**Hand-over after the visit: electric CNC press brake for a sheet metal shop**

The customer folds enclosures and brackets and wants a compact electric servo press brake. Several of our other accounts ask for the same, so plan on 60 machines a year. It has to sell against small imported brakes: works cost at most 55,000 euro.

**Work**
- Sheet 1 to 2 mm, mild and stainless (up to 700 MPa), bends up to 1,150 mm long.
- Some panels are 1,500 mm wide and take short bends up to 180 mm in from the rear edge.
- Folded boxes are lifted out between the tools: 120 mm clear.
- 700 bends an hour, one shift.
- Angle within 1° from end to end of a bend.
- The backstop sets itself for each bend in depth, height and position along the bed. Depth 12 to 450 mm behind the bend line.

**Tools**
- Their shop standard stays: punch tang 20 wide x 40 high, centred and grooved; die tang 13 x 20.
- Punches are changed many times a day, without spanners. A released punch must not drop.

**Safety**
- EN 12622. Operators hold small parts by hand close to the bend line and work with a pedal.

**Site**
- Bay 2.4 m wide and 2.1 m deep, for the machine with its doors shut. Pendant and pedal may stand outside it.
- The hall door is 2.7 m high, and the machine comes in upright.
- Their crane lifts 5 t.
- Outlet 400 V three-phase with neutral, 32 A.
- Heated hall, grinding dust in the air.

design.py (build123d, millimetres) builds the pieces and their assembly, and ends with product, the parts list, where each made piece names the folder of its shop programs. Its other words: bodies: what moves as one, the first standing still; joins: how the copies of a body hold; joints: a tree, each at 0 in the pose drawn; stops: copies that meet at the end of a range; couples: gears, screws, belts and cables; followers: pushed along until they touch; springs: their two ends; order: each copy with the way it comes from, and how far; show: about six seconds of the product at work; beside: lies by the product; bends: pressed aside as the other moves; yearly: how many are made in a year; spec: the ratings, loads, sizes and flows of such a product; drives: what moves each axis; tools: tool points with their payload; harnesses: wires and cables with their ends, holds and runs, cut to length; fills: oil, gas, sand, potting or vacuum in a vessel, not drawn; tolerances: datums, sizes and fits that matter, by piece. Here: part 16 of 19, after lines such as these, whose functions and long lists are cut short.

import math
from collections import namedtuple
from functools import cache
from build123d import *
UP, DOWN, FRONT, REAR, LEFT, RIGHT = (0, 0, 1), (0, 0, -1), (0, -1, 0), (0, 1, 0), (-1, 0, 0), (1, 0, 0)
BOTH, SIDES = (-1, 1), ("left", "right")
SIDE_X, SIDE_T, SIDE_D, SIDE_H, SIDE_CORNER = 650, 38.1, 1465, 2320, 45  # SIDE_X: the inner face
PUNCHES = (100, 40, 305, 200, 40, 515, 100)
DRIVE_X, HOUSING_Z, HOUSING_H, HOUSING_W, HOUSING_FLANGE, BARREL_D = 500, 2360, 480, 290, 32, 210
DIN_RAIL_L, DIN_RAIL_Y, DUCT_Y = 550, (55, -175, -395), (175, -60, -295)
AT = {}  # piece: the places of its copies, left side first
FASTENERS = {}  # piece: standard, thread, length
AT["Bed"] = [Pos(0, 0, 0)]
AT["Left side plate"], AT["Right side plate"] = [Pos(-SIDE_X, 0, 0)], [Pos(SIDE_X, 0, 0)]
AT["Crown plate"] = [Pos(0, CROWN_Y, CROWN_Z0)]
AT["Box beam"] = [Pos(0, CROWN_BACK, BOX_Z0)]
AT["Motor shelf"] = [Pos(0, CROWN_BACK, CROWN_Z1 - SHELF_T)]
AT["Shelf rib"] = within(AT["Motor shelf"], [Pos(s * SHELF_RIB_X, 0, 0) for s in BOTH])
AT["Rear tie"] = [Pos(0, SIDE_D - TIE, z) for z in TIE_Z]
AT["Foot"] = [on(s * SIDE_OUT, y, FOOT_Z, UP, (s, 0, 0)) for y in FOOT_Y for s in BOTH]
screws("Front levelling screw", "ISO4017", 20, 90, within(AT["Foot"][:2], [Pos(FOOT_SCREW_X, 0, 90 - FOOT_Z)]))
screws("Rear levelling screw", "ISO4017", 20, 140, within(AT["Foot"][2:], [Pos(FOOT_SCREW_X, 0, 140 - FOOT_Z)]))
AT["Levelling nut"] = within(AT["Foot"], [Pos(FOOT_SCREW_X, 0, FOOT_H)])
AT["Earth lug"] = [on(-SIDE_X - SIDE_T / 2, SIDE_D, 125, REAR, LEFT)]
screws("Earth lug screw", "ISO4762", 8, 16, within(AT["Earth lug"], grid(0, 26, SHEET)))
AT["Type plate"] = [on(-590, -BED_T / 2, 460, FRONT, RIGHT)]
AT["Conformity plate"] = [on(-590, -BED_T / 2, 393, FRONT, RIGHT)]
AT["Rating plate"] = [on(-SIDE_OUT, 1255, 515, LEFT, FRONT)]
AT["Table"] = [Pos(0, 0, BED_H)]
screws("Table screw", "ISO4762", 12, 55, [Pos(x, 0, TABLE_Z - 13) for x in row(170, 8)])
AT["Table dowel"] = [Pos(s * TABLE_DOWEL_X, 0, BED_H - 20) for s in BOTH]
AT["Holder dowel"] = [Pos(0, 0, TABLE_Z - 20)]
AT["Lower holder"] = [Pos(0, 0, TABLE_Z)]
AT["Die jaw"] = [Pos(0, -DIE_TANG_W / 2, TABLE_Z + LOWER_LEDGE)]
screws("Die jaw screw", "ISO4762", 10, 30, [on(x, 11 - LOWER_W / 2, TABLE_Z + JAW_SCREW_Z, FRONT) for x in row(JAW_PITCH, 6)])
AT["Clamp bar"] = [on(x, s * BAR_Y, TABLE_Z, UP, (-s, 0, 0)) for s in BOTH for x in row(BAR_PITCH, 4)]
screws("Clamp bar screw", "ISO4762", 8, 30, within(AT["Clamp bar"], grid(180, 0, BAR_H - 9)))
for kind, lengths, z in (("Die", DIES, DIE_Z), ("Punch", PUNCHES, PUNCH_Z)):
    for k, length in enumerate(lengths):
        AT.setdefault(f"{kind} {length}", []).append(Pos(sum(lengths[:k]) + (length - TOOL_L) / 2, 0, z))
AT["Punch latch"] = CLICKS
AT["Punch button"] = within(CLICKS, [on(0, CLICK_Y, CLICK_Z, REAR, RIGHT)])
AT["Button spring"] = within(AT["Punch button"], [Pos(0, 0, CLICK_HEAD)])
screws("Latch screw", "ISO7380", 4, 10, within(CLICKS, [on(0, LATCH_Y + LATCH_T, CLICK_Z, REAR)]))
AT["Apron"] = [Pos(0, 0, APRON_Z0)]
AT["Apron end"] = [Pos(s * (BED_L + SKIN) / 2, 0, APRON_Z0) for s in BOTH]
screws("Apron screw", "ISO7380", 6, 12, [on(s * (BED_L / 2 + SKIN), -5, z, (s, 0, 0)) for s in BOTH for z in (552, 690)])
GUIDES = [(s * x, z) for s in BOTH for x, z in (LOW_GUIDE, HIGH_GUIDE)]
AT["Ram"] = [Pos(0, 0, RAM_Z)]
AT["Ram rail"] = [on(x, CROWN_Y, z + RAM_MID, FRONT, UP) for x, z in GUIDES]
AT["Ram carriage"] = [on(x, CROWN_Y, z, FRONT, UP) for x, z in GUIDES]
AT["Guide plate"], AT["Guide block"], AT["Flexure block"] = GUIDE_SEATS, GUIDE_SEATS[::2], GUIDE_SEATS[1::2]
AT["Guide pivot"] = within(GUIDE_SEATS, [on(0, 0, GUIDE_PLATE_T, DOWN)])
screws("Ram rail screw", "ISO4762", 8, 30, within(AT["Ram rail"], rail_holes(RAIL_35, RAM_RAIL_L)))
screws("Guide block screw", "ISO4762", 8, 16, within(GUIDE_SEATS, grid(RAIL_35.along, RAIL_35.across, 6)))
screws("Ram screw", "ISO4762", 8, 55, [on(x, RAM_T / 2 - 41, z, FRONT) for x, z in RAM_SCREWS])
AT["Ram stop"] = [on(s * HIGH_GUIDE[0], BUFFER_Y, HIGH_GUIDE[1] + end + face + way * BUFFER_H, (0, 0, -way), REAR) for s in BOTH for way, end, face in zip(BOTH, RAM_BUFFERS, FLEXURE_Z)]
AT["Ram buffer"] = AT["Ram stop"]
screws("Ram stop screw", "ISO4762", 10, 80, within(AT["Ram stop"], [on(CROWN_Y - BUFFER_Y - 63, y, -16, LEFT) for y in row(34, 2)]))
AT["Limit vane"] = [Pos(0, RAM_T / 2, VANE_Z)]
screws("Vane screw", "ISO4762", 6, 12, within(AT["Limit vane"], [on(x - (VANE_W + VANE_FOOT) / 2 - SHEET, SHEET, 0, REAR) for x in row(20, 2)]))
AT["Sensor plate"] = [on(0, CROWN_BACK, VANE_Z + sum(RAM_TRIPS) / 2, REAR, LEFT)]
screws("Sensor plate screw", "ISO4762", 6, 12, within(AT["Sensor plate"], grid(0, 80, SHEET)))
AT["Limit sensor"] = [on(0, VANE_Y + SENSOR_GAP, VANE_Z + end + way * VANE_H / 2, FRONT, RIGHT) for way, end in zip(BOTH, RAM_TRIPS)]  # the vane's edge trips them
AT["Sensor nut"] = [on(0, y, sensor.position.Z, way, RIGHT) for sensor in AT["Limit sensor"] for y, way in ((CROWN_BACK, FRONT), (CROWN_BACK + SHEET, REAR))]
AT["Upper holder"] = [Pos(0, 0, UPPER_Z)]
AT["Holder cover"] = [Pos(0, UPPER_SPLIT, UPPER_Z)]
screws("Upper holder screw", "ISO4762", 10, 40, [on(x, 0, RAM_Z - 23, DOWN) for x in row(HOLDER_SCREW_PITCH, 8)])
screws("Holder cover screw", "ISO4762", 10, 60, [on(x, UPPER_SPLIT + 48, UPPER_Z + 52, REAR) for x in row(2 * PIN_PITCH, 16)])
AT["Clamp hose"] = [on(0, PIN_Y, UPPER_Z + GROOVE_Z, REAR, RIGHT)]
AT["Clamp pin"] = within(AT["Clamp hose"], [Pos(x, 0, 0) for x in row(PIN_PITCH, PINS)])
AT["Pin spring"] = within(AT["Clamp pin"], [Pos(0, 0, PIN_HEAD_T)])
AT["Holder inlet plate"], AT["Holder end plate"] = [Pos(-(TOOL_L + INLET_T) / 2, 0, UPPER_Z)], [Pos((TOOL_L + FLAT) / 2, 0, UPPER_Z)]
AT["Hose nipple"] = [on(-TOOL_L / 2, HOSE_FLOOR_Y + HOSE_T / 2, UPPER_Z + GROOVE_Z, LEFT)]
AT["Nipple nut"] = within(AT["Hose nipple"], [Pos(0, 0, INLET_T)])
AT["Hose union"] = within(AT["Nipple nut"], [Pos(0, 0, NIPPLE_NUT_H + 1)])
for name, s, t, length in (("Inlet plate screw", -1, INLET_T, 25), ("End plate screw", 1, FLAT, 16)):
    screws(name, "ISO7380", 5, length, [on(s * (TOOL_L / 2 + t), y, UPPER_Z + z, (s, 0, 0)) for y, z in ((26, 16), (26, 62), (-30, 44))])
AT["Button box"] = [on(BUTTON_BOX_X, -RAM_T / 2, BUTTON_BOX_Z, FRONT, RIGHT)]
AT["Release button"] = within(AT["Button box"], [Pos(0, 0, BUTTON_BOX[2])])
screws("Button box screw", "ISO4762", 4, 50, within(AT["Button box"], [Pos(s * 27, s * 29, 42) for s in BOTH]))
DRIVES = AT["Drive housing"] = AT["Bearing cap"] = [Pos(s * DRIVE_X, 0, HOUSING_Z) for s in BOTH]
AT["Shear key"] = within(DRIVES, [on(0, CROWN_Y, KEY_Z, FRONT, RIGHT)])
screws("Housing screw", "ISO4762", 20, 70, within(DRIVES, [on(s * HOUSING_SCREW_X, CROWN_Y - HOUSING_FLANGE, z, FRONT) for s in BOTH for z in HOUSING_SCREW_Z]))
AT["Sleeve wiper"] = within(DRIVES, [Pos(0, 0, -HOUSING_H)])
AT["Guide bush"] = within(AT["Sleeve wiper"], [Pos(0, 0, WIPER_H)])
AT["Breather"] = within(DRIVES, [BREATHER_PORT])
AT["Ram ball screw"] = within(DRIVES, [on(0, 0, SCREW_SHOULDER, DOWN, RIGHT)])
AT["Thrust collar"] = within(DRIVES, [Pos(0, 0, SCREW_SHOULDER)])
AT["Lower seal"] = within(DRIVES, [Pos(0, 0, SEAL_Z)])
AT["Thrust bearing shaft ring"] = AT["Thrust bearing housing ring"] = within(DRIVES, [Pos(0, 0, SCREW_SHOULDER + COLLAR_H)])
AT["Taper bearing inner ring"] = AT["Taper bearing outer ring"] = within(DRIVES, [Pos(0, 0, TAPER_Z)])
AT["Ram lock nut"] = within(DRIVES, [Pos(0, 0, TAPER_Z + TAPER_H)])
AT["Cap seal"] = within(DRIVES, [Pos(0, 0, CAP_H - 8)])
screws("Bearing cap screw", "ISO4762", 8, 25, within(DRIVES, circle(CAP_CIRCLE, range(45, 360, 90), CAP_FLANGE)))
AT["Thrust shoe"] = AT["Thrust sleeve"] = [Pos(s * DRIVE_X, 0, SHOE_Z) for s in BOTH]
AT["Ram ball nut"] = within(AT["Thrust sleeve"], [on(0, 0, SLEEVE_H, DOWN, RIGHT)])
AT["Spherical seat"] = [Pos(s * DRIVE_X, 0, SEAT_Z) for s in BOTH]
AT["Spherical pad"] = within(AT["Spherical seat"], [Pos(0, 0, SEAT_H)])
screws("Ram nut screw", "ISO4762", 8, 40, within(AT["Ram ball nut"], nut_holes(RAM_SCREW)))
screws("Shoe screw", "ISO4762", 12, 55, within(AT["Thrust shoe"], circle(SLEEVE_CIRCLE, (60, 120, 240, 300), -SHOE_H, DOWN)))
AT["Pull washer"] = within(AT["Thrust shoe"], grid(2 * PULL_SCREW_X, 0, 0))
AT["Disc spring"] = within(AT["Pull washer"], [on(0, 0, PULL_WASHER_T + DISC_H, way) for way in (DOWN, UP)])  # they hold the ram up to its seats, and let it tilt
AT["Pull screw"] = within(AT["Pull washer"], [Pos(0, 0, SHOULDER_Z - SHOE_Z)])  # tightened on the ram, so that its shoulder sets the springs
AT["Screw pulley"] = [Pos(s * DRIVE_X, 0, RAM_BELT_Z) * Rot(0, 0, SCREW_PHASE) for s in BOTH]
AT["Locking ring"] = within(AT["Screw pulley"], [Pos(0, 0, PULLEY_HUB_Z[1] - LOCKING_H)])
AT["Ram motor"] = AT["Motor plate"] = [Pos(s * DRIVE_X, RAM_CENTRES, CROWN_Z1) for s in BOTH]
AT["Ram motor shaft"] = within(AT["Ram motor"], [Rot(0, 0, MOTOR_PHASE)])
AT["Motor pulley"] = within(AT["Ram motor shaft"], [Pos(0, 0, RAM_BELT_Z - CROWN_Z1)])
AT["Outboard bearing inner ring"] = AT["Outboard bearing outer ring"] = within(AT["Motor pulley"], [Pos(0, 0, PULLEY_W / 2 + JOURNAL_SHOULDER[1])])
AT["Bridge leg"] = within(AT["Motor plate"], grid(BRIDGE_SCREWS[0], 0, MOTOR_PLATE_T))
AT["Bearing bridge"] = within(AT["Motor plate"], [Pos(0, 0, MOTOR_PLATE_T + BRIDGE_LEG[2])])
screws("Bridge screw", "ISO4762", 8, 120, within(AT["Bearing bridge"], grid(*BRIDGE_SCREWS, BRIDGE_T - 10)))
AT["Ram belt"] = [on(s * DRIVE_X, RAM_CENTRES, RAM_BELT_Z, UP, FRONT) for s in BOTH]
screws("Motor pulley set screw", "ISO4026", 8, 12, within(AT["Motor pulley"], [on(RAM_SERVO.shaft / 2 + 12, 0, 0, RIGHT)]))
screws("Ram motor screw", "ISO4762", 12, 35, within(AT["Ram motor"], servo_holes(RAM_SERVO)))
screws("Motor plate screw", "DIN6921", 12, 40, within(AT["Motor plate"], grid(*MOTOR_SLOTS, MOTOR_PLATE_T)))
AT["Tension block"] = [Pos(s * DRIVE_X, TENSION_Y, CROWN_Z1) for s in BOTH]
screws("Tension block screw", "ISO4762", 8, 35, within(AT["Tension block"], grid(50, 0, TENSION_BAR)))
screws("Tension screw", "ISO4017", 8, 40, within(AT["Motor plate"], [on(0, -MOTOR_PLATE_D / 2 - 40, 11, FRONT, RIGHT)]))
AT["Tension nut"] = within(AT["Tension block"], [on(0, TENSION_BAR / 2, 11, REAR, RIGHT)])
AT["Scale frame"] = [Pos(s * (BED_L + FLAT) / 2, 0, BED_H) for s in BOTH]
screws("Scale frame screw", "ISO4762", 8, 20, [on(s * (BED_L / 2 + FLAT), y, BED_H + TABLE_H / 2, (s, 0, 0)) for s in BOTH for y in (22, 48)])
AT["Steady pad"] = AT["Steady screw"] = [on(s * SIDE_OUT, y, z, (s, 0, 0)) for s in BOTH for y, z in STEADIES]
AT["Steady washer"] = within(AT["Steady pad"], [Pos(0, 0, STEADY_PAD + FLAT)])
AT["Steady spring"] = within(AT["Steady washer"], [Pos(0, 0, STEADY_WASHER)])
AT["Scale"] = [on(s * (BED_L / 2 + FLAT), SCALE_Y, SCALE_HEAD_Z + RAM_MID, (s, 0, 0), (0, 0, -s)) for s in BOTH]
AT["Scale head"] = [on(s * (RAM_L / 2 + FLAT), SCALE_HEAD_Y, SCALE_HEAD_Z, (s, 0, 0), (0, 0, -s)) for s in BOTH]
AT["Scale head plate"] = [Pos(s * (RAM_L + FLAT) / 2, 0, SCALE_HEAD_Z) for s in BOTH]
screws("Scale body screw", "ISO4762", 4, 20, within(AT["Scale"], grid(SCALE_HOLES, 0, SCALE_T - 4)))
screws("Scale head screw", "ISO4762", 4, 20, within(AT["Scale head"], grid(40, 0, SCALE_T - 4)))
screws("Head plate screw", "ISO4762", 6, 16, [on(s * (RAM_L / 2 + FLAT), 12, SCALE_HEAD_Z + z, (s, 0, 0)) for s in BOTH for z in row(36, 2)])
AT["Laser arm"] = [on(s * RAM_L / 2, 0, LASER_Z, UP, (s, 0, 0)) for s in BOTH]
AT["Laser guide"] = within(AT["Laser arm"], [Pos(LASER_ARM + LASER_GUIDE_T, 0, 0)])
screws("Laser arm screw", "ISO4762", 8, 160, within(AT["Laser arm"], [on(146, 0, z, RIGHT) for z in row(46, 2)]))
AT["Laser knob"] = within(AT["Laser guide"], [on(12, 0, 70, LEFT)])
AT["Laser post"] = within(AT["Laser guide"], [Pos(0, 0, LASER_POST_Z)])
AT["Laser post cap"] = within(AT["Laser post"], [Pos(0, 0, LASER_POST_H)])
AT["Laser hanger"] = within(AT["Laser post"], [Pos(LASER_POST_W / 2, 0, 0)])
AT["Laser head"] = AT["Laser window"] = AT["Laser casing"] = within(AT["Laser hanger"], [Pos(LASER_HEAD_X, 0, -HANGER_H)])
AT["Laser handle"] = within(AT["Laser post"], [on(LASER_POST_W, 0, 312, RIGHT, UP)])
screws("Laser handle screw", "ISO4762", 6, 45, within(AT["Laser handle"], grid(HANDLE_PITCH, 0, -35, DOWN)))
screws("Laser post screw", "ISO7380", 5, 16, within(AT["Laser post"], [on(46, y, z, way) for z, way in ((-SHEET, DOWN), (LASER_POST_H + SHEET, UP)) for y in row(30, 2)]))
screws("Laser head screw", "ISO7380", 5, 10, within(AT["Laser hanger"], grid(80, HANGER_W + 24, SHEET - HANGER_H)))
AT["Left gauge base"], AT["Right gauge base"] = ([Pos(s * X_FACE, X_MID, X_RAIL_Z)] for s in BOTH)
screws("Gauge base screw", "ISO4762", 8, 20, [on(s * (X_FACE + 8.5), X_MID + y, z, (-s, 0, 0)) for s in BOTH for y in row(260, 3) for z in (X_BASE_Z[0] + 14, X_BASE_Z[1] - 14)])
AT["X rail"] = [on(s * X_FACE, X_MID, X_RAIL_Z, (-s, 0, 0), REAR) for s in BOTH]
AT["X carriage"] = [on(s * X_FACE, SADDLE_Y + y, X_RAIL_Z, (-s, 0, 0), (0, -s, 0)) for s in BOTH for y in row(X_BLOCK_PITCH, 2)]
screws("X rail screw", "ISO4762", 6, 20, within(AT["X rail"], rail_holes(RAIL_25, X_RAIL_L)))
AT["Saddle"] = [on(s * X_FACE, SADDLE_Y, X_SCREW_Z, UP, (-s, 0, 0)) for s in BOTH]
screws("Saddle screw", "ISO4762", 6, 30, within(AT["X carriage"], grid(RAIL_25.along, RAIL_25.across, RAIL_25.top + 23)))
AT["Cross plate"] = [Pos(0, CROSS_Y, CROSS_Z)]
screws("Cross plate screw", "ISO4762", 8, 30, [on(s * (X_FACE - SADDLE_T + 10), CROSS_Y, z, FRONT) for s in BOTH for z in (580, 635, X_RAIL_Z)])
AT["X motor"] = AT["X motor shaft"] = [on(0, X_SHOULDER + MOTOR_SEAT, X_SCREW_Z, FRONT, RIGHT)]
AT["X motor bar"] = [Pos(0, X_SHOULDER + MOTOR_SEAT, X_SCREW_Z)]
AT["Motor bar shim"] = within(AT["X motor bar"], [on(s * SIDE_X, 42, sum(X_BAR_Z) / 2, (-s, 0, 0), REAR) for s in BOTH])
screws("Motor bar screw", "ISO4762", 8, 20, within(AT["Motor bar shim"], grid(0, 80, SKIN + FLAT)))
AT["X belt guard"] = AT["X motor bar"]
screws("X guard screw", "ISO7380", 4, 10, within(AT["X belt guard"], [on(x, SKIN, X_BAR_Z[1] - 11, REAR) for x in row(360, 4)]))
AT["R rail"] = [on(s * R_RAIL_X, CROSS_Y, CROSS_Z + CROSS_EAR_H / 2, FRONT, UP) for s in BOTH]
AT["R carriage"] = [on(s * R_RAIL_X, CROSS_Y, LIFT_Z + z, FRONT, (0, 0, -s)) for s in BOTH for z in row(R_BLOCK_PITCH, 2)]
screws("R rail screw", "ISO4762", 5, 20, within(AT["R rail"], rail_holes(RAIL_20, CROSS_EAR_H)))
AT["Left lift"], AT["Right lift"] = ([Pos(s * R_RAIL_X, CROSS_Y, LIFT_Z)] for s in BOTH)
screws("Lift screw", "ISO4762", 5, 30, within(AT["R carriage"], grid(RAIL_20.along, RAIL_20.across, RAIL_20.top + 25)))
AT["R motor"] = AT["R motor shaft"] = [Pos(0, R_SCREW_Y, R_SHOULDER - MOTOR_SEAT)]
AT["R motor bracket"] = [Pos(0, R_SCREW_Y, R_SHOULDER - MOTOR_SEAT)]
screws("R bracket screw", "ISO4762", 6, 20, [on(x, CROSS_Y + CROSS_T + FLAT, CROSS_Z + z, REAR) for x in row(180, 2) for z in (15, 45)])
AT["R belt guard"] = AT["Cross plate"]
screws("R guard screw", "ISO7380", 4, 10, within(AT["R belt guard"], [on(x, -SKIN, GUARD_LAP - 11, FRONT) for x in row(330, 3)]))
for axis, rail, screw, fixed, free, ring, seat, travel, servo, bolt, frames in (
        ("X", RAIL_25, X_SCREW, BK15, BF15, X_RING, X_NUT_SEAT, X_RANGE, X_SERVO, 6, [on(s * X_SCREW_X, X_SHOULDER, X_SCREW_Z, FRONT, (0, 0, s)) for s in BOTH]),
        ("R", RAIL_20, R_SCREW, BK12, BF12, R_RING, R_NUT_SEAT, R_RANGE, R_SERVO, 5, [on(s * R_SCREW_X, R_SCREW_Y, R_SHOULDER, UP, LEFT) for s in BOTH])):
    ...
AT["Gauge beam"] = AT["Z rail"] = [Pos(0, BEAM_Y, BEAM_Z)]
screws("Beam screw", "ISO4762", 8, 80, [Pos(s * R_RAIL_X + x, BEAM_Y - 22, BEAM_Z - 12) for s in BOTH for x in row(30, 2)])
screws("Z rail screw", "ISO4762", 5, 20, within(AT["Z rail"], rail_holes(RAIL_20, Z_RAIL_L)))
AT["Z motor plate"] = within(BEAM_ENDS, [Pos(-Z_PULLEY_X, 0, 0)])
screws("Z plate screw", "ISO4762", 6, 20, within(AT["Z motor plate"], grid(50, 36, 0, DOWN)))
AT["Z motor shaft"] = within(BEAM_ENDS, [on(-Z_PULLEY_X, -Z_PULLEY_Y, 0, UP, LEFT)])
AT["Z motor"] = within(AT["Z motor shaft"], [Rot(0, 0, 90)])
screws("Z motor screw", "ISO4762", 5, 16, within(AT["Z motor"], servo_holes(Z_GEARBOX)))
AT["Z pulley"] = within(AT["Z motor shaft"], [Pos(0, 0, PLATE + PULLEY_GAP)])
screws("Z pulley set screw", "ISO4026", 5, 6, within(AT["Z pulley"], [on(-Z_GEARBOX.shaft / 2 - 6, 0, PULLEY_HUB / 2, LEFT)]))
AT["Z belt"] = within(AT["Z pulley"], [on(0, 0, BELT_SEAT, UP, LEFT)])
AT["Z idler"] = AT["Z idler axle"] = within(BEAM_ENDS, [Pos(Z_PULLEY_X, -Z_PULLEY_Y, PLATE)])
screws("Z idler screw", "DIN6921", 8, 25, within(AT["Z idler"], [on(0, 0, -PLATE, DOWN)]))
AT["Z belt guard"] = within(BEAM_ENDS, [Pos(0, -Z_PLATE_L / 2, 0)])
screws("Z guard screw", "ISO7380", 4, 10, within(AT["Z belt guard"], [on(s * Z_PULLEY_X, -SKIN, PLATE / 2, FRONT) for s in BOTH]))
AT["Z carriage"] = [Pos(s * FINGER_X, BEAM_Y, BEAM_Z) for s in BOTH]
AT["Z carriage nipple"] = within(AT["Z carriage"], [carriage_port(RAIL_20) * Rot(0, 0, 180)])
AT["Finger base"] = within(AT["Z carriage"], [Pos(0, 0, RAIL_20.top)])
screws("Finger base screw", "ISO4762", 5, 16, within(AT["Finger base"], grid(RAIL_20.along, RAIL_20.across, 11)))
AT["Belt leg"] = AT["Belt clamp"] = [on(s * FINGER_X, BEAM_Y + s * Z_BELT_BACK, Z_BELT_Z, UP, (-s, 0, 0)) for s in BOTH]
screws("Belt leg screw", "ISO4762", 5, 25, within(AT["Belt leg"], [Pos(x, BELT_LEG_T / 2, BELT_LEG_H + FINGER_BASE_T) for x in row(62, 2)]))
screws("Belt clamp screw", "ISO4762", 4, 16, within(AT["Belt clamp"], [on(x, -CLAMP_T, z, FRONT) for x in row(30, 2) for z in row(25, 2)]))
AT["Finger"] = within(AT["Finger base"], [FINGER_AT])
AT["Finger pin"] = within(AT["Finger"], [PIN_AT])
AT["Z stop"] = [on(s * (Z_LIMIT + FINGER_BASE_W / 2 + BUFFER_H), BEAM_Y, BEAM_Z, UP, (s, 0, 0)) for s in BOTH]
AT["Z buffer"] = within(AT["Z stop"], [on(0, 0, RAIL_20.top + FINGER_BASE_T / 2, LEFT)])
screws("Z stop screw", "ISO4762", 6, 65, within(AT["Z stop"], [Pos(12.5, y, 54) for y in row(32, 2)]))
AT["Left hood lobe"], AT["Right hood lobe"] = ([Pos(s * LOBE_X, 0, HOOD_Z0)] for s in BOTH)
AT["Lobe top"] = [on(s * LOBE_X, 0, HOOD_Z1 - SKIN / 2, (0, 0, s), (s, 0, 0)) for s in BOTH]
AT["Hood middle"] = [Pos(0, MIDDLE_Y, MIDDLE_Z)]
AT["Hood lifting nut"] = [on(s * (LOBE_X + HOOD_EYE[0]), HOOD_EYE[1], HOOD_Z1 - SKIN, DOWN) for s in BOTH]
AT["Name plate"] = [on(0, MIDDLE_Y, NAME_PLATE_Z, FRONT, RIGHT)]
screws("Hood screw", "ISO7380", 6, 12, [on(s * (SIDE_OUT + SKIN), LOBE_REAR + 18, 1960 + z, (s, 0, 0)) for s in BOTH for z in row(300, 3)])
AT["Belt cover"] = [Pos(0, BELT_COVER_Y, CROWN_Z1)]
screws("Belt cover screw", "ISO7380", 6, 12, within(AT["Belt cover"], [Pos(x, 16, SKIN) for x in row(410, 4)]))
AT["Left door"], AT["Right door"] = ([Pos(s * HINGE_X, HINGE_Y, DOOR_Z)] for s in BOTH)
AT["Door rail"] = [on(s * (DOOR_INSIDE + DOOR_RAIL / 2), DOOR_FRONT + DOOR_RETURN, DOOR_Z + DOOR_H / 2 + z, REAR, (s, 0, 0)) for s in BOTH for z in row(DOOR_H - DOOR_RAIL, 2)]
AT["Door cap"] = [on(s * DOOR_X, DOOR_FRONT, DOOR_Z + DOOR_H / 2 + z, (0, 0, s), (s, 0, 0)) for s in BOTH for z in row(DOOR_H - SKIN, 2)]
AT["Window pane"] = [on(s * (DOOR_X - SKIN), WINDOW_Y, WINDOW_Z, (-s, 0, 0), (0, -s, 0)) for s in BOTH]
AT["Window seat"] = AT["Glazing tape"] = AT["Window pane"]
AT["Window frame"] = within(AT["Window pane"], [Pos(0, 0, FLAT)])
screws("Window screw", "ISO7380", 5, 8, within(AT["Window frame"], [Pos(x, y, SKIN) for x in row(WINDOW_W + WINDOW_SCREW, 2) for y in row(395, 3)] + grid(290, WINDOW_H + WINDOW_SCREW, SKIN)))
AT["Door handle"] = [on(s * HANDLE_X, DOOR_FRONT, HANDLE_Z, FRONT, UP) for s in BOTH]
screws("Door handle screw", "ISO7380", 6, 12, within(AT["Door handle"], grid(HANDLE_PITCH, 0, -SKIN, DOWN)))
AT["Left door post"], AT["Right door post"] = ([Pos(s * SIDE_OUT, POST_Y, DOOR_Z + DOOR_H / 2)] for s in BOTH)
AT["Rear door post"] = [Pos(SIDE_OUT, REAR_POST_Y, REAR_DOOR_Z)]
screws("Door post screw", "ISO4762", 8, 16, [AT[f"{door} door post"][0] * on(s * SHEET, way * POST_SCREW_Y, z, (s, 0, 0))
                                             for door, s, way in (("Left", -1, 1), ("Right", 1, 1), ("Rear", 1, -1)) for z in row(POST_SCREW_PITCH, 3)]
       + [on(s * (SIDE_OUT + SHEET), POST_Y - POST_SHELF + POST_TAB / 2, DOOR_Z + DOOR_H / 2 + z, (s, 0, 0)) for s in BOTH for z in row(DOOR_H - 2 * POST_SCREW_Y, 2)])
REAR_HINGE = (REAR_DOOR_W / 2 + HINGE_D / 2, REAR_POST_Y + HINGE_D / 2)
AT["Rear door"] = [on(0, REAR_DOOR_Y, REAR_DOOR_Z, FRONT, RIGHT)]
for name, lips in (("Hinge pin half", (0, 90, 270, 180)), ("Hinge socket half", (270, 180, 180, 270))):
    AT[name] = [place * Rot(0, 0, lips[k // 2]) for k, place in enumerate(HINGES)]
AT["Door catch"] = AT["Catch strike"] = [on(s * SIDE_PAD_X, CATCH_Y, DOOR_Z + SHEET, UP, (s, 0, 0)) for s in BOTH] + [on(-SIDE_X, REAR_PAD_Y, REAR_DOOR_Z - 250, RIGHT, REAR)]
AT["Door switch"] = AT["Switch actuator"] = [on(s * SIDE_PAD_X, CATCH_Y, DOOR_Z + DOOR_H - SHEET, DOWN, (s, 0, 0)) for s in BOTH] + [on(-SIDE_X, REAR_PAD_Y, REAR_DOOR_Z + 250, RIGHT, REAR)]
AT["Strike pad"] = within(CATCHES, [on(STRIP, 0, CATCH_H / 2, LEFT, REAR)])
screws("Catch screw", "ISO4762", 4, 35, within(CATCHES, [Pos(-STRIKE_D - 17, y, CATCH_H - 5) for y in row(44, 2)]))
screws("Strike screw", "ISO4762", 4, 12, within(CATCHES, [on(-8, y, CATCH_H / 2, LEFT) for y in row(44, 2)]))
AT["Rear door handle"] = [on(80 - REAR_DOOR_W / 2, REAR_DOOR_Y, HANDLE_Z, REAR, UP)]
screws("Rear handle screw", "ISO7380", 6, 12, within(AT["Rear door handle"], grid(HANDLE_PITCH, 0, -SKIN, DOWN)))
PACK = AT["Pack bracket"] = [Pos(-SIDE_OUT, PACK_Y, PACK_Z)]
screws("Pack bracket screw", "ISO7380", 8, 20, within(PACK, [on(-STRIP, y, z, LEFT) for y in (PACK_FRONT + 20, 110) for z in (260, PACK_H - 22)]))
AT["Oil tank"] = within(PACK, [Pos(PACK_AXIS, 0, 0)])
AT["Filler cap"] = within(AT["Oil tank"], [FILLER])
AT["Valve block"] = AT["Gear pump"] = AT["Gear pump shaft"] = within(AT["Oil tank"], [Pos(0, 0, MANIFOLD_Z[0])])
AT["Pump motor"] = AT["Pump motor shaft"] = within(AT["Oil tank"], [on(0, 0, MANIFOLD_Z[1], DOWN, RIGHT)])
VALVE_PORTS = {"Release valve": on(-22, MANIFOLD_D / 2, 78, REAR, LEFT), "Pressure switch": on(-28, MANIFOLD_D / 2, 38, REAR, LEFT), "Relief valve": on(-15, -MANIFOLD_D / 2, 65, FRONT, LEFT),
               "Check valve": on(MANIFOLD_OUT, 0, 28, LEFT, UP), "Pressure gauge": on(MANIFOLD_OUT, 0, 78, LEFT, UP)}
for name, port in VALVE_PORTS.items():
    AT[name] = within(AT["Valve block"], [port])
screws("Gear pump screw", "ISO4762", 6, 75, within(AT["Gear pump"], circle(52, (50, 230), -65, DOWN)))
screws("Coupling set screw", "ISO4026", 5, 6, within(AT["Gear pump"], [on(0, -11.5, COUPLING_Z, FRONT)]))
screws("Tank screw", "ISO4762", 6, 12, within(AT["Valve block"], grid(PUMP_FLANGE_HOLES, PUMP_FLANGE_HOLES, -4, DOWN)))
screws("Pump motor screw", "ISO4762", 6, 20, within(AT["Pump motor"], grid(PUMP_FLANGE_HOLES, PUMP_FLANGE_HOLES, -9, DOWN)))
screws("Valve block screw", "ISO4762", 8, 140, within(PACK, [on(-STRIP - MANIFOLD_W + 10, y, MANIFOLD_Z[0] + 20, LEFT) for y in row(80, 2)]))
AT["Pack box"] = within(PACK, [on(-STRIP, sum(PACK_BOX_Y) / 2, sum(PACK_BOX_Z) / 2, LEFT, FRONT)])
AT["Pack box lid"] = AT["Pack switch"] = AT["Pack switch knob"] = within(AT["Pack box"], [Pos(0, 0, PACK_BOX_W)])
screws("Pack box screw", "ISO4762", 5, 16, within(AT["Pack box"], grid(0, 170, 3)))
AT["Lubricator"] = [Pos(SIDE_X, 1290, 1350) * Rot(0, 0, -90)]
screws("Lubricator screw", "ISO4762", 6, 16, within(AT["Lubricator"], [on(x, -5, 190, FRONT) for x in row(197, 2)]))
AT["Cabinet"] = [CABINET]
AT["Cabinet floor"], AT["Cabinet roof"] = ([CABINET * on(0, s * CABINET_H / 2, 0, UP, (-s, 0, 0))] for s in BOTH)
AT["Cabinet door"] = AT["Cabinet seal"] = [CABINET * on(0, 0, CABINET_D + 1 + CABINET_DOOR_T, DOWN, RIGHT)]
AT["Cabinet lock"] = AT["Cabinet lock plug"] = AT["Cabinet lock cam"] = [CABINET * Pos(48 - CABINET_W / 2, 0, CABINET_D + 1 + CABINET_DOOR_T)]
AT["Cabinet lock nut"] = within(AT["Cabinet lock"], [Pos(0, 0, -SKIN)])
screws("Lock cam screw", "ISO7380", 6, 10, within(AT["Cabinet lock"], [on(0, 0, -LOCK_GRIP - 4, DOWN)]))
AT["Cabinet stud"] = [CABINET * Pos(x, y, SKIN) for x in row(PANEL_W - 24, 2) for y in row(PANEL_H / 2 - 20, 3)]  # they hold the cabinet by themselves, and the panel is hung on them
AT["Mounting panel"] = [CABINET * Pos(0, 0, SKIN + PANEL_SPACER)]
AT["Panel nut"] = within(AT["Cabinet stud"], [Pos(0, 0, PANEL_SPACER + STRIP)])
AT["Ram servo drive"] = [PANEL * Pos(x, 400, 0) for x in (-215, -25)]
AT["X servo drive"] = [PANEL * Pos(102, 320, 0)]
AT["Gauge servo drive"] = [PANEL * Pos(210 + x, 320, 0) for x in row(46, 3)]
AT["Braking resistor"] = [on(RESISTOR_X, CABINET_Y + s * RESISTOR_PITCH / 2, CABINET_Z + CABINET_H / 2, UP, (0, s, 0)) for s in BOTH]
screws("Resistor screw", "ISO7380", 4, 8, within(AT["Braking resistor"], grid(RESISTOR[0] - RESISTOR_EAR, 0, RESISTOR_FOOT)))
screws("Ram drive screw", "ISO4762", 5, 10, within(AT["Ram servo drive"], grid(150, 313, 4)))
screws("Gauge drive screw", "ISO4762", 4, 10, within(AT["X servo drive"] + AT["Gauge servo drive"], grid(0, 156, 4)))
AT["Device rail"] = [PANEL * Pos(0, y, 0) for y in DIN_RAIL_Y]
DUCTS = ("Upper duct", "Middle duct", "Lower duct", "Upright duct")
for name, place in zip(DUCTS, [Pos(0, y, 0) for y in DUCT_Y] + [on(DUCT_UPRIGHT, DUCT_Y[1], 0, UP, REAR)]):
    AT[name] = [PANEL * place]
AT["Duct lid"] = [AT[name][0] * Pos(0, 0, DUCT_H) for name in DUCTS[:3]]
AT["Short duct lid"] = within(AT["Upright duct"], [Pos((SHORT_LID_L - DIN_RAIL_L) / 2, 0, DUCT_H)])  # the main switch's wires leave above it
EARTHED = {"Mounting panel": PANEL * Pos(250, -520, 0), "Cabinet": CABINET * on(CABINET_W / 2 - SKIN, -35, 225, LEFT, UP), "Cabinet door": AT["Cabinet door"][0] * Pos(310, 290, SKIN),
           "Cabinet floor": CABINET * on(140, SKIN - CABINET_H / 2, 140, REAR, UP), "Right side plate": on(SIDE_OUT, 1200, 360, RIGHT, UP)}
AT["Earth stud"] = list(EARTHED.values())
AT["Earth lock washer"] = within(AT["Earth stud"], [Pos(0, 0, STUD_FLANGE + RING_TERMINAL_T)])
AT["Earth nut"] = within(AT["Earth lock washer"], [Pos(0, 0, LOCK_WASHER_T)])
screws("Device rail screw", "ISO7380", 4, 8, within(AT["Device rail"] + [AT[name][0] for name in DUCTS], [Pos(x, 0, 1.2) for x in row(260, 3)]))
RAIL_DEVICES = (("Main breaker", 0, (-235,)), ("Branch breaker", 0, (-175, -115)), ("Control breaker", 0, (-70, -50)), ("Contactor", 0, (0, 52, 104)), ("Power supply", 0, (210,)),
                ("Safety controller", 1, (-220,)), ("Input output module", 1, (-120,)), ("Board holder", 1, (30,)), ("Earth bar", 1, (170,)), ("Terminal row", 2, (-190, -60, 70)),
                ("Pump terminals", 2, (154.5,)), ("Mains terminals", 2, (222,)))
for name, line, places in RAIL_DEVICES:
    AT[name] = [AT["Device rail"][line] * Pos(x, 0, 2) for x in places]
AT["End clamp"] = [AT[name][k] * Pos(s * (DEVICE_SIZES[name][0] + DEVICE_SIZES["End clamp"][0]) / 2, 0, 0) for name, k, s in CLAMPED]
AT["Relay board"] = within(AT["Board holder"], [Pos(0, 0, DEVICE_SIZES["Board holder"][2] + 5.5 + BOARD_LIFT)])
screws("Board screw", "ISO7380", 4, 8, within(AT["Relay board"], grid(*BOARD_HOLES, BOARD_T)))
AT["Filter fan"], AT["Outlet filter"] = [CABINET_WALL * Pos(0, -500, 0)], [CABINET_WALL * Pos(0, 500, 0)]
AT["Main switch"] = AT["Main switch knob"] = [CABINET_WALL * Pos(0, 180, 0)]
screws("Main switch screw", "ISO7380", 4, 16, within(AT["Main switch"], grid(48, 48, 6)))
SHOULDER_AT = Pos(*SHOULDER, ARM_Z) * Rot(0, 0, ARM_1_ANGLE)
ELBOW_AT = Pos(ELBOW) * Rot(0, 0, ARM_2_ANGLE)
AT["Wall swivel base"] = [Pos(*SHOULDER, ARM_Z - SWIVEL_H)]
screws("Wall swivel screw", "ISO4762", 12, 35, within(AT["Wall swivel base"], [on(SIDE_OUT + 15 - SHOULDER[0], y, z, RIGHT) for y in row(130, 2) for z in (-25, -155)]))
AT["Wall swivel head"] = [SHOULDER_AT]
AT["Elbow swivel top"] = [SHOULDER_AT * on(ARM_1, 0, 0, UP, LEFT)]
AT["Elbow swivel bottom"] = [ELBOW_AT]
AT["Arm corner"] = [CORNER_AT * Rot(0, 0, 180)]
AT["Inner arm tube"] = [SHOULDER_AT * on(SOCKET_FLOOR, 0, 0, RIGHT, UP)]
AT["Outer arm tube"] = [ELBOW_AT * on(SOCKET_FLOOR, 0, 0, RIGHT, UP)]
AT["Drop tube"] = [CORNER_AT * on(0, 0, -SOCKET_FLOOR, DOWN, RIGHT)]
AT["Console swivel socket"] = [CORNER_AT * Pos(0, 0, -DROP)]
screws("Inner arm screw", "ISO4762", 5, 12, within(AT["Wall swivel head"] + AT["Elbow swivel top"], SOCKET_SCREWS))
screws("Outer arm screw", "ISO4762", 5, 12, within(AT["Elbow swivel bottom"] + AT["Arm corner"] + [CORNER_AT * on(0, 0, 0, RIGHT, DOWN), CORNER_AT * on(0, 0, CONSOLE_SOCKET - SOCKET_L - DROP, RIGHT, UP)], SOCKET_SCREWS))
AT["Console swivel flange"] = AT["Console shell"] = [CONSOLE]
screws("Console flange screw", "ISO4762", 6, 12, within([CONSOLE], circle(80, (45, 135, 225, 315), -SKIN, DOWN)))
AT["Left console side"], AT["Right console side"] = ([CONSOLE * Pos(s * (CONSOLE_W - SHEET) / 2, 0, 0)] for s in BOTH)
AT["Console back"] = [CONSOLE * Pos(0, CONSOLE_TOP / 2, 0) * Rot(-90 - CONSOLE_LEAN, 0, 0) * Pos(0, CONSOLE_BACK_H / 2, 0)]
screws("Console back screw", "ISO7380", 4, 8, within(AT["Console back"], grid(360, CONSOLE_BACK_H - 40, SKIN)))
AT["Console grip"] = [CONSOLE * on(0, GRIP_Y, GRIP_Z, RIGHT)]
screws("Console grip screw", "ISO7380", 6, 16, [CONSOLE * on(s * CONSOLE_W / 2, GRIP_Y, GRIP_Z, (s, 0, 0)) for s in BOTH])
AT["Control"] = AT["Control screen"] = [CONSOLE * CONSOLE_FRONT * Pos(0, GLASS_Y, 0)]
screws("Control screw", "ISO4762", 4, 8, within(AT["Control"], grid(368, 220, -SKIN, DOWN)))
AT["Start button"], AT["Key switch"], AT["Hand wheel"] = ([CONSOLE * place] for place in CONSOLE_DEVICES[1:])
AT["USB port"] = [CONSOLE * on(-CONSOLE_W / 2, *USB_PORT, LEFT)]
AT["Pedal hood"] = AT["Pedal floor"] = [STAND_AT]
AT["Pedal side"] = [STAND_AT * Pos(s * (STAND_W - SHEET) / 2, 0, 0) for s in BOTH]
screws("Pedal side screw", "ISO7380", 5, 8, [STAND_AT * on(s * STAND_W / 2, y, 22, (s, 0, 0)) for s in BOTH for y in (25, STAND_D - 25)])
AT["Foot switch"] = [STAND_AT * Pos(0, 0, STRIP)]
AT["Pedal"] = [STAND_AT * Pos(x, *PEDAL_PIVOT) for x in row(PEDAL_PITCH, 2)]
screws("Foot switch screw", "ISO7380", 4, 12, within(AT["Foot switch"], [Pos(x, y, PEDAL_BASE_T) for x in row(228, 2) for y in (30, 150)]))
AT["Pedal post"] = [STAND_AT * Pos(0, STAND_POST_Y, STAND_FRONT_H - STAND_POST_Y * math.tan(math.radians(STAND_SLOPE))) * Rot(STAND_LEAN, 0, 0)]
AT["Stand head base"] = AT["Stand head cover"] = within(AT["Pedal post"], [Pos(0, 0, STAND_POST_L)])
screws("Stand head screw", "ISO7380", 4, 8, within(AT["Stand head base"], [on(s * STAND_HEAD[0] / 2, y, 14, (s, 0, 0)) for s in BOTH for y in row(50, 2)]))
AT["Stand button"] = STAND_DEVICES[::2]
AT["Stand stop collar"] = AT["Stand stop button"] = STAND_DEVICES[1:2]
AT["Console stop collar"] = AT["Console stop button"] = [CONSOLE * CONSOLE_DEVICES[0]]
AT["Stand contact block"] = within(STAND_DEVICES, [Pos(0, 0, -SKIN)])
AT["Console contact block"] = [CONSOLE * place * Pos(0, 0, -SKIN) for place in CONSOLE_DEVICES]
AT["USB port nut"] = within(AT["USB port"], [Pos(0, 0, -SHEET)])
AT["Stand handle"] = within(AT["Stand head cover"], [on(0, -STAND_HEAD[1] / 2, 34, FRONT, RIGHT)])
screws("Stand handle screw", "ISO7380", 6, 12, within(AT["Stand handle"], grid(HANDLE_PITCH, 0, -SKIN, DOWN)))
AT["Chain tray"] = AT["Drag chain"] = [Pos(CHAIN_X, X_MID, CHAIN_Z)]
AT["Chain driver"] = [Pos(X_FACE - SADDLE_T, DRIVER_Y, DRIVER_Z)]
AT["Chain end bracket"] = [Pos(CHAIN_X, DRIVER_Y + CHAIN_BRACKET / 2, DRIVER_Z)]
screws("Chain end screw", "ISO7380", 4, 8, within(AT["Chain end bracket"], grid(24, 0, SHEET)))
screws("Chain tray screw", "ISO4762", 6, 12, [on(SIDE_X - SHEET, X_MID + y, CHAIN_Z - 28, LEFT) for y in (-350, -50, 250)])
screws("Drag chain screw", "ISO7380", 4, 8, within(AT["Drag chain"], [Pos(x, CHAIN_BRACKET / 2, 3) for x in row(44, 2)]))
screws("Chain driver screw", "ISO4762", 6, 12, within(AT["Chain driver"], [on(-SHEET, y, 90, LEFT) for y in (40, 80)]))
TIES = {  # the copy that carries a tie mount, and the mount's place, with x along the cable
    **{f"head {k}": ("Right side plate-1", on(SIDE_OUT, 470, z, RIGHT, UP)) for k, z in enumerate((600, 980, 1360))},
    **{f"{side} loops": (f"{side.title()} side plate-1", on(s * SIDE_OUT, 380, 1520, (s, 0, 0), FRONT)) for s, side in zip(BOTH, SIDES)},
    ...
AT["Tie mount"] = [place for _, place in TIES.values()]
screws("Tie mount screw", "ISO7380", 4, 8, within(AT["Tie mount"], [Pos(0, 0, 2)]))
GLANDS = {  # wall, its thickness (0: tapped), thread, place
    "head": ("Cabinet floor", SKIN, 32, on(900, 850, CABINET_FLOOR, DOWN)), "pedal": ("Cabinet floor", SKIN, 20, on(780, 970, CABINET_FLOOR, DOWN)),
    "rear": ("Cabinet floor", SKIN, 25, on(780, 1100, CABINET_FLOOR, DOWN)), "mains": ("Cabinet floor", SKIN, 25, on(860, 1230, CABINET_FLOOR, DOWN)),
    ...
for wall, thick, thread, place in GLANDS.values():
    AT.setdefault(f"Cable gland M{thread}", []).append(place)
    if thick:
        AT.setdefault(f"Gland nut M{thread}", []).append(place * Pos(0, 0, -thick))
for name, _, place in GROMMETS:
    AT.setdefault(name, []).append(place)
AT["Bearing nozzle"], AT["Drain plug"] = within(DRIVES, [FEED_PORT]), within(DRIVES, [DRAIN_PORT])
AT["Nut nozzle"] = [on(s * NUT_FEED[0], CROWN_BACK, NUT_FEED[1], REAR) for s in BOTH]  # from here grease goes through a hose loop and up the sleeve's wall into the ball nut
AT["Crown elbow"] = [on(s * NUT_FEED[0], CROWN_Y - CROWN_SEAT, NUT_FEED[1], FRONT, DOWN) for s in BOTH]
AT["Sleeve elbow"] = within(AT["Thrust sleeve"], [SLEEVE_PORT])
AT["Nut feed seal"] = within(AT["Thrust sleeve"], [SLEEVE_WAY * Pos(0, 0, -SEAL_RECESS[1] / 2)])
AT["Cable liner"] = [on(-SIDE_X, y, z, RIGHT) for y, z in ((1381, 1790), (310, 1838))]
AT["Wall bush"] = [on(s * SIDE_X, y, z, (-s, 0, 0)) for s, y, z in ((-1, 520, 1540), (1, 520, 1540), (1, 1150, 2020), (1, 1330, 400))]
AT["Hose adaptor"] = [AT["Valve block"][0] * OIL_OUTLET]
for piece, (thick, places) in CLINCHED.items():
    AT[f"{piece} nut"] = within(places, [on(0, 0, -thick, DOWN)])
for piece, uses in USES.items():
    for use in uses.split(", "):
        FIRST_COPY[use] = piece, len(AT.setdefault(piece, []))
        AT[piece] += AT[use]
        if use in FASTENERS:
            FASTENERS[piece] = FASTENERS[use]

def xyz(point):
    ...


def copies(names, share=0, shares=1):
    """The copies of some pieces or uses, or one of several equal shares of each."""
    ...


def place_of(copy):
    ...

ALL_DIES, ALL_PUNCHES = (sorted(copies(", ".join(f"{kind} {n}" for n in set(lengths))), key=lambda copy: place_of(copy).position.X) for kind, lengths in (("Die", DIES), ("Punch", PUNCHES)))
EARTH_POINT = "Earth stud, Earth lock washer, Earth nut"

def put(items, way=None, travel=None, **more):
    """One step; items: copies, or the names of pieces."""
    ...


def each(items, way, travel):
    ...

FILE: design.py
def fit(names, share=0, shares=1, travel=None, way=UP):
    """Puts pieces one after the other, each copy coming along an axis of its own; a screw comes from just beyond its length."""
    steps = []
    for name in names.split(", "):
        ways = {}
        for copy in copies(name, share, shares):
            ways.setdefault(tuple(xyz((place_of(copy) * Pos(way)).position - place_of(copy).position)), []).append(copy)
        for direction, items in ways.items():
            steps += put(items, direction, FASTENERS[name][2] + 20 if name in FASTENERS else travel or 60)
    return steps


def group(name, steps, way=None, travel=None, **more):
    return [{"group": name, "steps": steps}] + put("@" + name, way, travel, **more)


def tie_mounts(hosts):
    return [step for n, (host, _) in enumerate(TIES.values()) if host in copies(hosts) for step in fit("Tie mount", n, len(TIES), 30)]


def earth_point(host):
    return fit(EARTH_POINT, list(EARTHED).index(host), len(EARTHED))


def glands(wall):
    """The glands in a wall, and the nuts behind a thin one."""
    steps = []
    for host, thick, thread, place in GLANDS.values():
        for name, depth, way in ((f"Cable gland M{thread}", 0, 1), (f"Gland nut M{thread}", thick, -1))[:(host == wall) * (2 if thick else 1)]:
            steps += put([f"{name}-{AT[name].index(place * Pos(0, 0, -depth)) + 1}"], place.z_axis.direction * way, 30)
    return steps


def ram_guide(k):
    """Block, plate and pivot go onto their carriage as one."""
    return group(f"guide {k + 1}", put(copies(("Guide block", "Flexure block")[k % 2], k // 2, 2)) + put(copies("Guide plate", k, len(GUIDES)), REAR, 40) + fit("Guide pivot", k, len(GUIDES)), FRONT, 200)


def ram_drive(k):
    one = lambda names: copies(names, k, 2)
    return group(f"{SIDES[k]} drive", [
        *put(one("Ram ball screw, Ram ball nut")), *group(f"{SIDES[k]} sleeve", put(one("Thrust sleeve")) + fit("Sleeve elbow, Nut feed seal", k, 2), DOWN, 400), *fit("Ram nut screw", k, 2),
        *group(f"{SIDES[k]} shoe", put(one("Thrust shoe")) + put(one("Spherical pad"), DOWN, 80), DOWN, 60), *fit("Shoe screw", k, 2),
        *fit("Thrust collar", k, 2, 240),
        *group(f"{SIDES[k]} housing", [*put(one("Drive housing")), *put(one("Thrust bearing shaft ring, Thrust bearing housing ring"), DOWN, HOUSING_H), *put(one("Lower seal"), DOWN, HOUSING_H),
                                       *each(one("Guide bush, Sleeve wiper"), DOWN, 120), *fit("Breather, Drain plug", k, 2)], UP, 580),
        *put(one("Taper bearing inner ring, Taper bearing outer ring"), UP, 150), *fit("Ram lock nut", k, 2, 120),
        *group(f"{SIDES[k]} cap", put(one("Bearing cap")) + put(one("Cap seal"), UP, 20), UP, 120), *fit("Bearing cap screw, Screw pulley, Locking ring", k, 2, 100)], FRONT, 400)


def gauge_screw(axis, k, way, travel):
    one = lambda names: copies(", ".join(f"{axis} {name}" for name in names.split(", ")), k, 2)
    along = place_of(f"{axis} ball screw-1").z_axis.direction
    holder = copies("Saddle", k, 2) if axis == "X" else copies(f"{SIDES[k].title()} lift")
    return group(f"{SIDES[k]} {axis} screw", [
        *put(one("ball screw, ball nut")), *put(holder, along, 700), *fit(f"{axis} nut screw, {axis} nut nipple", k, 2, 15),
        *put(one("buffer ring")[:1], -along, 130), *put(one("fixed support, fixed bearing"), -along, 130), *put(one("lock nut"), -along, 90), *put(one("pulley"), -along, 70), *fit(f"{axis} pulley set screw", k, 2),
        *put(one("buffer ring")[1:], along, 200), *put(one("free support, free bearing"), along, 200), *put(one("circlip"), along, 30)], way, travel)


def idlers(axis):
    """Both idlers go onto the motor's plate."""
    along = place_of(f"{axis} idler-1").z_axis.direction
    return [*fit("Idler spacer", "XR".index(axis), 2), *(step for k in (0, 1) for step in put(copies(f"{axis} idler, {axis} idler axle", k, 2), along, 60)),
            *fit(f"{axis} long idler screw, {axis} short idler screw")]


def side_door(k):
    inward = (-BOTH[k], 0, 0)
    return group(f"{SIDES[k]} door", [
        *put(f"{SIDES[k].title()} door"), *put(copies("Door rail", k, 2), inward, 150), *put(copies("Door cap", k, 2)[:1], DOWN, 20), *put(copies("Door cap", k, 2)[1:], UP, 20),
        *put(copies("Hinge socket half", k, 4), REAR, 30), *fit("Strike pad", k, 3, 150), *fit("Window seat, Window pane, Glazing tape, Window frame, Window screw, Door handle, Door handle screw", k, 2, 150),
        *fit("Catch strike, Switch actuator", k, 3, 150, LEFT), *fit("Strike screw", k, 3)], path=[[0, 0, 40], [BOTH[k] * 400, 0, 0]],
        turn={"at": xyz(place_of(f"Hinge pin half-{2 * k + 1}").position), "axis": [0, 0, BOTH[k]], "angle": 60})


def laser(k):
    one = lambda names: copies(names, k, 2)
    return group(f"{SIDES[k]} laser", [*put(one("Laser post")), *fit("Laser handle, Laser handle screw", k, 2), *put(one("Laser hanger"), DOWN, 20), *put(one("Laser post screw")[:2], DOWN, 80),
                                       *put(one("Laser head, Laser window, Laser casing"), DOWN, 20), *fit("Laser head screw", k, 2)], path=[[0, 0, -530], [0, -400, 0]]) + [
        *put(one("Laser post cap"), UP, 20), *put(one("Laser post screw")[2:], UP, 25)]


FACING, PAST_SHELF = AT["Control"][0].z_axis.direction, [[0, 500, 0], [0, 0, 700]]
ORDER = [
    # Frame
    *put("Bed"), *put("Left side plate", REAR, 100), *each("Crown plate, Box beam, Motor shelf, Rear tie", RIGHT, 1400), *put("Shelf rib", REAR, 400), *put("Right side plate", RIGHT, 100), *fit("Foot", travel=80, way=RIGHT),
    *fit("Levelling nut, Front levelling screw, Rear levelling screw, Earth lug, Earth lug screw, Type plate, Conformity plate, Rating plate"), *earth_point("Right side plate"),
    *(step for bush in copies("Wall bush") for step in put([bush], path=[xyz(place_of(bush).z_axis.direction * 100), [0, SIDE_D, 0]])),
    *put("Table", FRONT, 200), *fit("Table screw, Table dowel, Holder dowel", travel=80),
    # Ram guides and drives
    *fit("Ram rail, Ram rail screw", travel=200), *put("Ram carriage", path=[[0, 0, -170], [0, -250, 0]]), *put("Ram stop", FRONT, 200), *fit("Ram stop screw, Ram buffer"),
    *(step for k in range(len(GUIDES)) for step in ram_guide(k)), *fit("Guide block screw, Shear key, Crown elbow", travel=200),
    *ram_drive(0), *ram_drive(1), *fit("Housing screw, Nut nozzle, Bearing nozzle", travel=130),
    *group("ram", put("Ram") + put("Limit vane", REAR, 20) + fit("Vane screw, Spherical seat"), path=[[0, 0, -80], [0, -300, 0]]),
    *put("Pull washer", FRONT, 100), *put(copies("Disc spring")[::2], FRONT, 100), *put(copies("Disc spring")[1::2], FRONT, 100),
    *fit("Ram screw, Pull screw", travel=100), *group("limit sensors", put("Sensor plate") + fit("Limit sensor, Sensor nut"), path=PAST_SHELF), *put("Sensor plate screw", path=PAST_SHELF),
    *(step for k in (0, 1) for step in group(f"{SIDES[k]} motor", put(copies("Ram motor, Ram motor shaft", k, 2)) + fit("Motor plate, Ram motor screw, Motor pulley, Motor pulley set screw", k, 2, 130)
                                               + put(copies("Outboard bearing inner ring, Outboard bearing outer ring", k, 2), UP, 40), UP, 560)),
    *(step for k in (0, 1) for step in group(f"{SIDES[k]} tensioner", put(copies("Tension block", k, 2)) + fit("Tension screw, Tension nut", k, 2), UP, 200)), *fit("Tension block screw"),
    *put("Ram belt", in_place="wound"), *fit("Bridge leg, Bearing bridge, Bridge screw, Motor plate screw", travel=150),
    # Back gauge
    *put("Left gauge base", RIGHT, 100), *put("Right gauge base", LEFT, 100), *fit("Gauge base screw, X rail, X rail screw"),
    *put(copies("X carriage")[::2], REAR, 1100), *put(copies("X carriage")[1::2], REAR, 1100), *fit("X carriage nipple"),
    *gauge_screw("X", 0, RIGHT, 200), *gauge_screw("X", 1, LEFT, 200), *fit("Saddle screw, X support screw"),
    *group("X motor", put("X motor bar") + put("X motor, X motor shaft", REAR, 100) + fit("X motor screw, X motor pulley, X motor set screw") + idlers("X"), REAR, 600),
    *put("Motor bar shim", REAR, 600), *fit("Motor bar screw"),
    *put("X belt", in_place="wound"), *put("X belt guard", UP, 250), *fit("X guard screw"),
    *group("cross plate", [
        *put("Cross plate"), *fit("R rail, R rail screw"), *put(copies("R carriage")[::2], UP, 300), *put(copies("R carriage")[1::2], UP, 300), *fit("R carriage nipple"),
        *gauge_screw("R", 0, FRONT, 100), *gauge_screw("R", 1, FRONT, 100), *fit("Lift screw, R support screw"),
        *group("R motor", put("R motor bracket") + put("R motor, R motor shaft", DOWN, 60) + fit("R motor screw, R motor pulley, R motor set screw") + idlers("R"), DOWN, 200), *fit("R bracket screw"),
        *put("R belt", in_place="wound"), *put("R belt guard", FRONT, 150), *fit("R guard screw")], path=[[0, -30, 0], [0, 0, 420], [0, 1200, 0]]), *fit("Cross plate screw"),
    *group("gauge beam", [
        *put("Gauge beam"), *fit("Z rail, Z rail screw"), *put(["Z carriage-1"], LEFT, 450), *put(["Z carriage-2"], RIGHT, 450), *fit("Z carriage nipple, Z stop, Z stop screw, Z buffer"),
        *put("Z motor plate", DOWN, 20), *fit("Z plate screw"), *(step for k in (0, 1) for step in put(copies("Z motor, Z motor shaft", k, 2), DOWN, 50) + put(copies("Z idler, Z idler axle", k, 2), UP, 150)),
        *(step for screw in copies("Z motor screw") for step in put([screw], path=[[0, 0, -20], xyz(place_of(screw).x_axis.direction * -60)])),
        *fit("Z pulley, Z pulley set screw, Z idler screw", travel=150), *put("Z belt", in_place="wound"),
        *(step for k in (0, 1) for step in group(f"{SIDES[k]} finger", put(copies("Finger base", k, 2)) + fit("Finger, Finger pin", k, 2), UP, 50)),
        *fit("Finger base screw"), *put("Belt leg", DOWN, 150), *fit("Belt leg screw"), *put("Belt clamp", DOWN, 60), *fit("Belt clamp screw"),
        *fit("Z belt guard", travel=100, way=FRONT), *fit("Z guard screw")], path=[[0, 0, 150], [0, 1300, 0]]), *fit("Beam screw"),
    *put("Lubricator", LEFT, 100), *each("Lubricator screw", LEFT, 150), *group("chain tray", put("Chain tray") + fit("Chain tray nut"), LEFT, 100), *put("Drag chain", LEFT, 100), *fit("Chain tray screw, Drag chain screw"),
    *group("chain driver", put("Chain driver") + fit("Chain driver nut", travel=120) + tie_mounts("Chain driver") + put("Chain end bracket", DOWN, 30) + fit("Chain end screw"), path=[[0, 0, 35], [-100, 0, 0]]), *fit("Chain driver screw"),
    *tie_mounts("Left side plate, Right side plate, Crown plate, Box beam, Motor shelf, Rear tie, Chain tray, X motor bar, Cross plate, Gauge beam"), *glands("Right side plate"),
    # Holders and tools
    *group("upper holder", [*put("Upper holder"), *put("Pin spring", FRONT, 30), *put("Clamp pin", FRONT, 30), *put("Clamp hose, Hose nipple", FRONT, 30), *put("Holder cover", FRONT, 30),
                            *fit("Holder cover screw")], FRONT, 200), *fit("Upper holder screw"),
    *put("Lower holder", path=[[0, 0, 15], [0, -200, 0]]), *fit("Clamp bar, Clamp bar screw"), *each(ALL_DIES, FRONT, 200), *put("Die jaw", FRONT, 200), *fit("Die jaw screw"),
    *(step for k, punch in enumerate(ALL_PUNCHES) for step in group(punch.lower(), [  # the first set slides in; with the clamp released and its button pressed, a punch goes in and out vertically
        *put([punch]), *fit("Button spring, Punch button", k, len(PUNCHES), 30, DOWN), *fit("Punch latch", k, len(PUNCHES), 30, REAR), *fit("Latch screw", k, len(PUNCHES))], RIGHT, 1500)),
    *put("Holder inlet plate", LEFT, 100), *put("Holder end plate", RIGHT, 100), *fit("Inlet plate screw, End plate screw, Nipple nut, Hose union"),
    *put("Button box, Release button", FRONT, 100), *fit("Button box screw"),
    *group("apron", put("Apron") + put(["Apron end-1"], LEFT, 20) + put(["Apron end-2"], RIGHT, 20), FRONT, 150), *fit("Apron screw"),
    # Scales and laser guard
    *(step for k, s in enumerate(BOTH) for step in put(copies("Scale frame, Scale head plate", k, 2), (s, 0, 0), 80) + fit("Scale frame screw, Head plate screw", k, 2) + put(copies("Scale, Scale head", k, 2), (s, 0, 0), 80)),
    *put("Steady pad", REAR, 300), *fit("Steady washer, Steady spring, Steady screw"),
    *fit("Scale screw"), *fit("Laser arm, Laser guide", way=RIGHT), *fit("Laser arm screw"), *laser(0), *laser(1), *fit("Laser knob", travel=40),
    *tie_mounts("Laser arm, Laser post"),
    # Power pack and cabinet
    *put("Pack bracket", LEFT, 100), *fit("Pack bracket screw"),
    *group("power pack", [*put("Valve block"), *put("Gear pump, Gear pump shaft", DOWN, 110), *fit("Gear pump screw"), *put("Oil tank", DOWN, 220), *each("Tank screw", DOWN, 20), *fit("Filler cap"),
                          *put("Pump motor, Pump motor shaft", UP, 50), *fit("Pump motor screw"), *put("Coupling set screw", FRONT, 60), *fit(", ".join(VALVE_PORTS))], LEFT, 200),
    *fit("Valve block screw, Pack box, Pack box screw", travel=200), *put("Pack box lid, Pack switch, Pack switch knob", LEFT, 100), *put("Cable liner", path=[[60, 0, 0], [0, 300, 0]]),
    *group("cabinet", [*put("Cabinet"), *group("cabinet floor", put("Cabinet floor") + earth_point("Cabinet floor"), DOWN, 40), *group("cabinet roof", put("Cabinet roof") + fit("Cabinet roof nut"), UP, 40),
                       *put(copies("Hinge pin half", 3, 4), REAR, 30), *earth_point("Cabinet"), *glands("Cabinet floor"), *glands("Cabinet roof")], RIGHT, 100),
    *fit("Cabinet stud", travel=300),
    *group("mounting panel", put("Mounting panel") + each(", ".join(DUCTS), RIGHT, 80) + fit("Device rail, Device rail screw, Ram servo drive, Ram drive screw, X servo drive, Gauge servo drive, Gauge drive screw")
           + each(sorted(copies("End clamp"), key=lambda copy: -place_of(copy).position.Y), FRONT, DIN_RAIL_L + 20)
           + earth_point("Mounting panel") + tie_mounts("Mounting panel") + fit(", ".join(name for name, _, _ in RAIL_DEVICES)) + fit("Relay board, Board screw"), RIGHT, 300),
    *fit("Panel nut, Filter fan, Outlet filter, Braking resistor, Resistor screw", travel=120), *put("Main switch", path=[[0, -40, 0], [200, 0, 0]]), *fit("Main switch knob, Main switch screw, Duct lid, Short duct lid"),
    *group("cabinet door", [*put("Cabinet door"), *put(copies("Hinge socket half", 3, 4), REAR, 30), *fit("Cabinet seal"), *put("Cabinet lock, Cabinet lock plug", RIGHT, 40), *each("Cabinet lock nut, Cabinet lock cam", LEFT, 40),
                            *fit("Lock cam screw"), *earth_point("Cabinet door")], path=[[0, 0, 40], [100, 0, 0]]),
    # Covers and doors
    *group("hood", [*put("Hood middle"), *put("Left hood lobe", LEFT, 50), *put("Right hood lobe", RIGHT, 50), *put("Lobe top", UP, 20), *fit("Hood lifting nut", travel=900), *fit("Name plate")],
           path=[[0, -15, 0], [0, 0, 900]]), *fit("Hood screw"),
    *put("Belt cover", UP, 200), *fit("Belt cover screw"),
    *(step for k, s in enumerate(BOTH) for step in group(f"{SIDES[k]} post", [
        *put(f"{SIDES[k].title()} door post"), *fit(f"{SIDES[k].title()} door post nut"), *put(copies("Hinge pin half", k, 4), (s, 0, 0), 30)], (s, 0, 0), 400)),
    *group("rear post", put("Rear door post") + put(copies("Hinge pin half", 2, 4), REAR, 30), REAR, 100), *fit("Door post screw"),
    *fit("Door catch, Door switch, Catch screw"), *side_door(0), *side_door(1),
    *group("rear door", [*put("Rear door"), *put(copies("Hinge socket half", 2, 4), RIGHT, 30), *fit("Strike pad", 2, 3), *fit("Rear door handle, Rear handle screw"), *fit("Catch strike, Switch actuator", 2, 3, way=LEFT),
                         *fit("Strike screw", 2, 3)], path=[[0, 0, 40], [0, 300, 0]], turn={"at": [*REAR_HINGE, 0], "axis": list(DOWN), "angle": 90}),
    # Pendant
    *put("Wall swivel base, Wall swivel head", RIGHT, 300), *fit("Wall swivel screw, Inner arm tube", travel=100), *put("Elbow swivel top, Elbow swivel bottom", SHOULDER_AT.x_axis.direction, 100),
    *fit("Inner arm screw, Outer arm tube", travel=100), *put("Arm corner", ELBOW_AT.x_axis.direction, 100), *put("Drop tube", DOWN, 100), *put("Console swivel socket, Console swivel flange", DOWN, 100),
    *fit("Outer arm screw"),
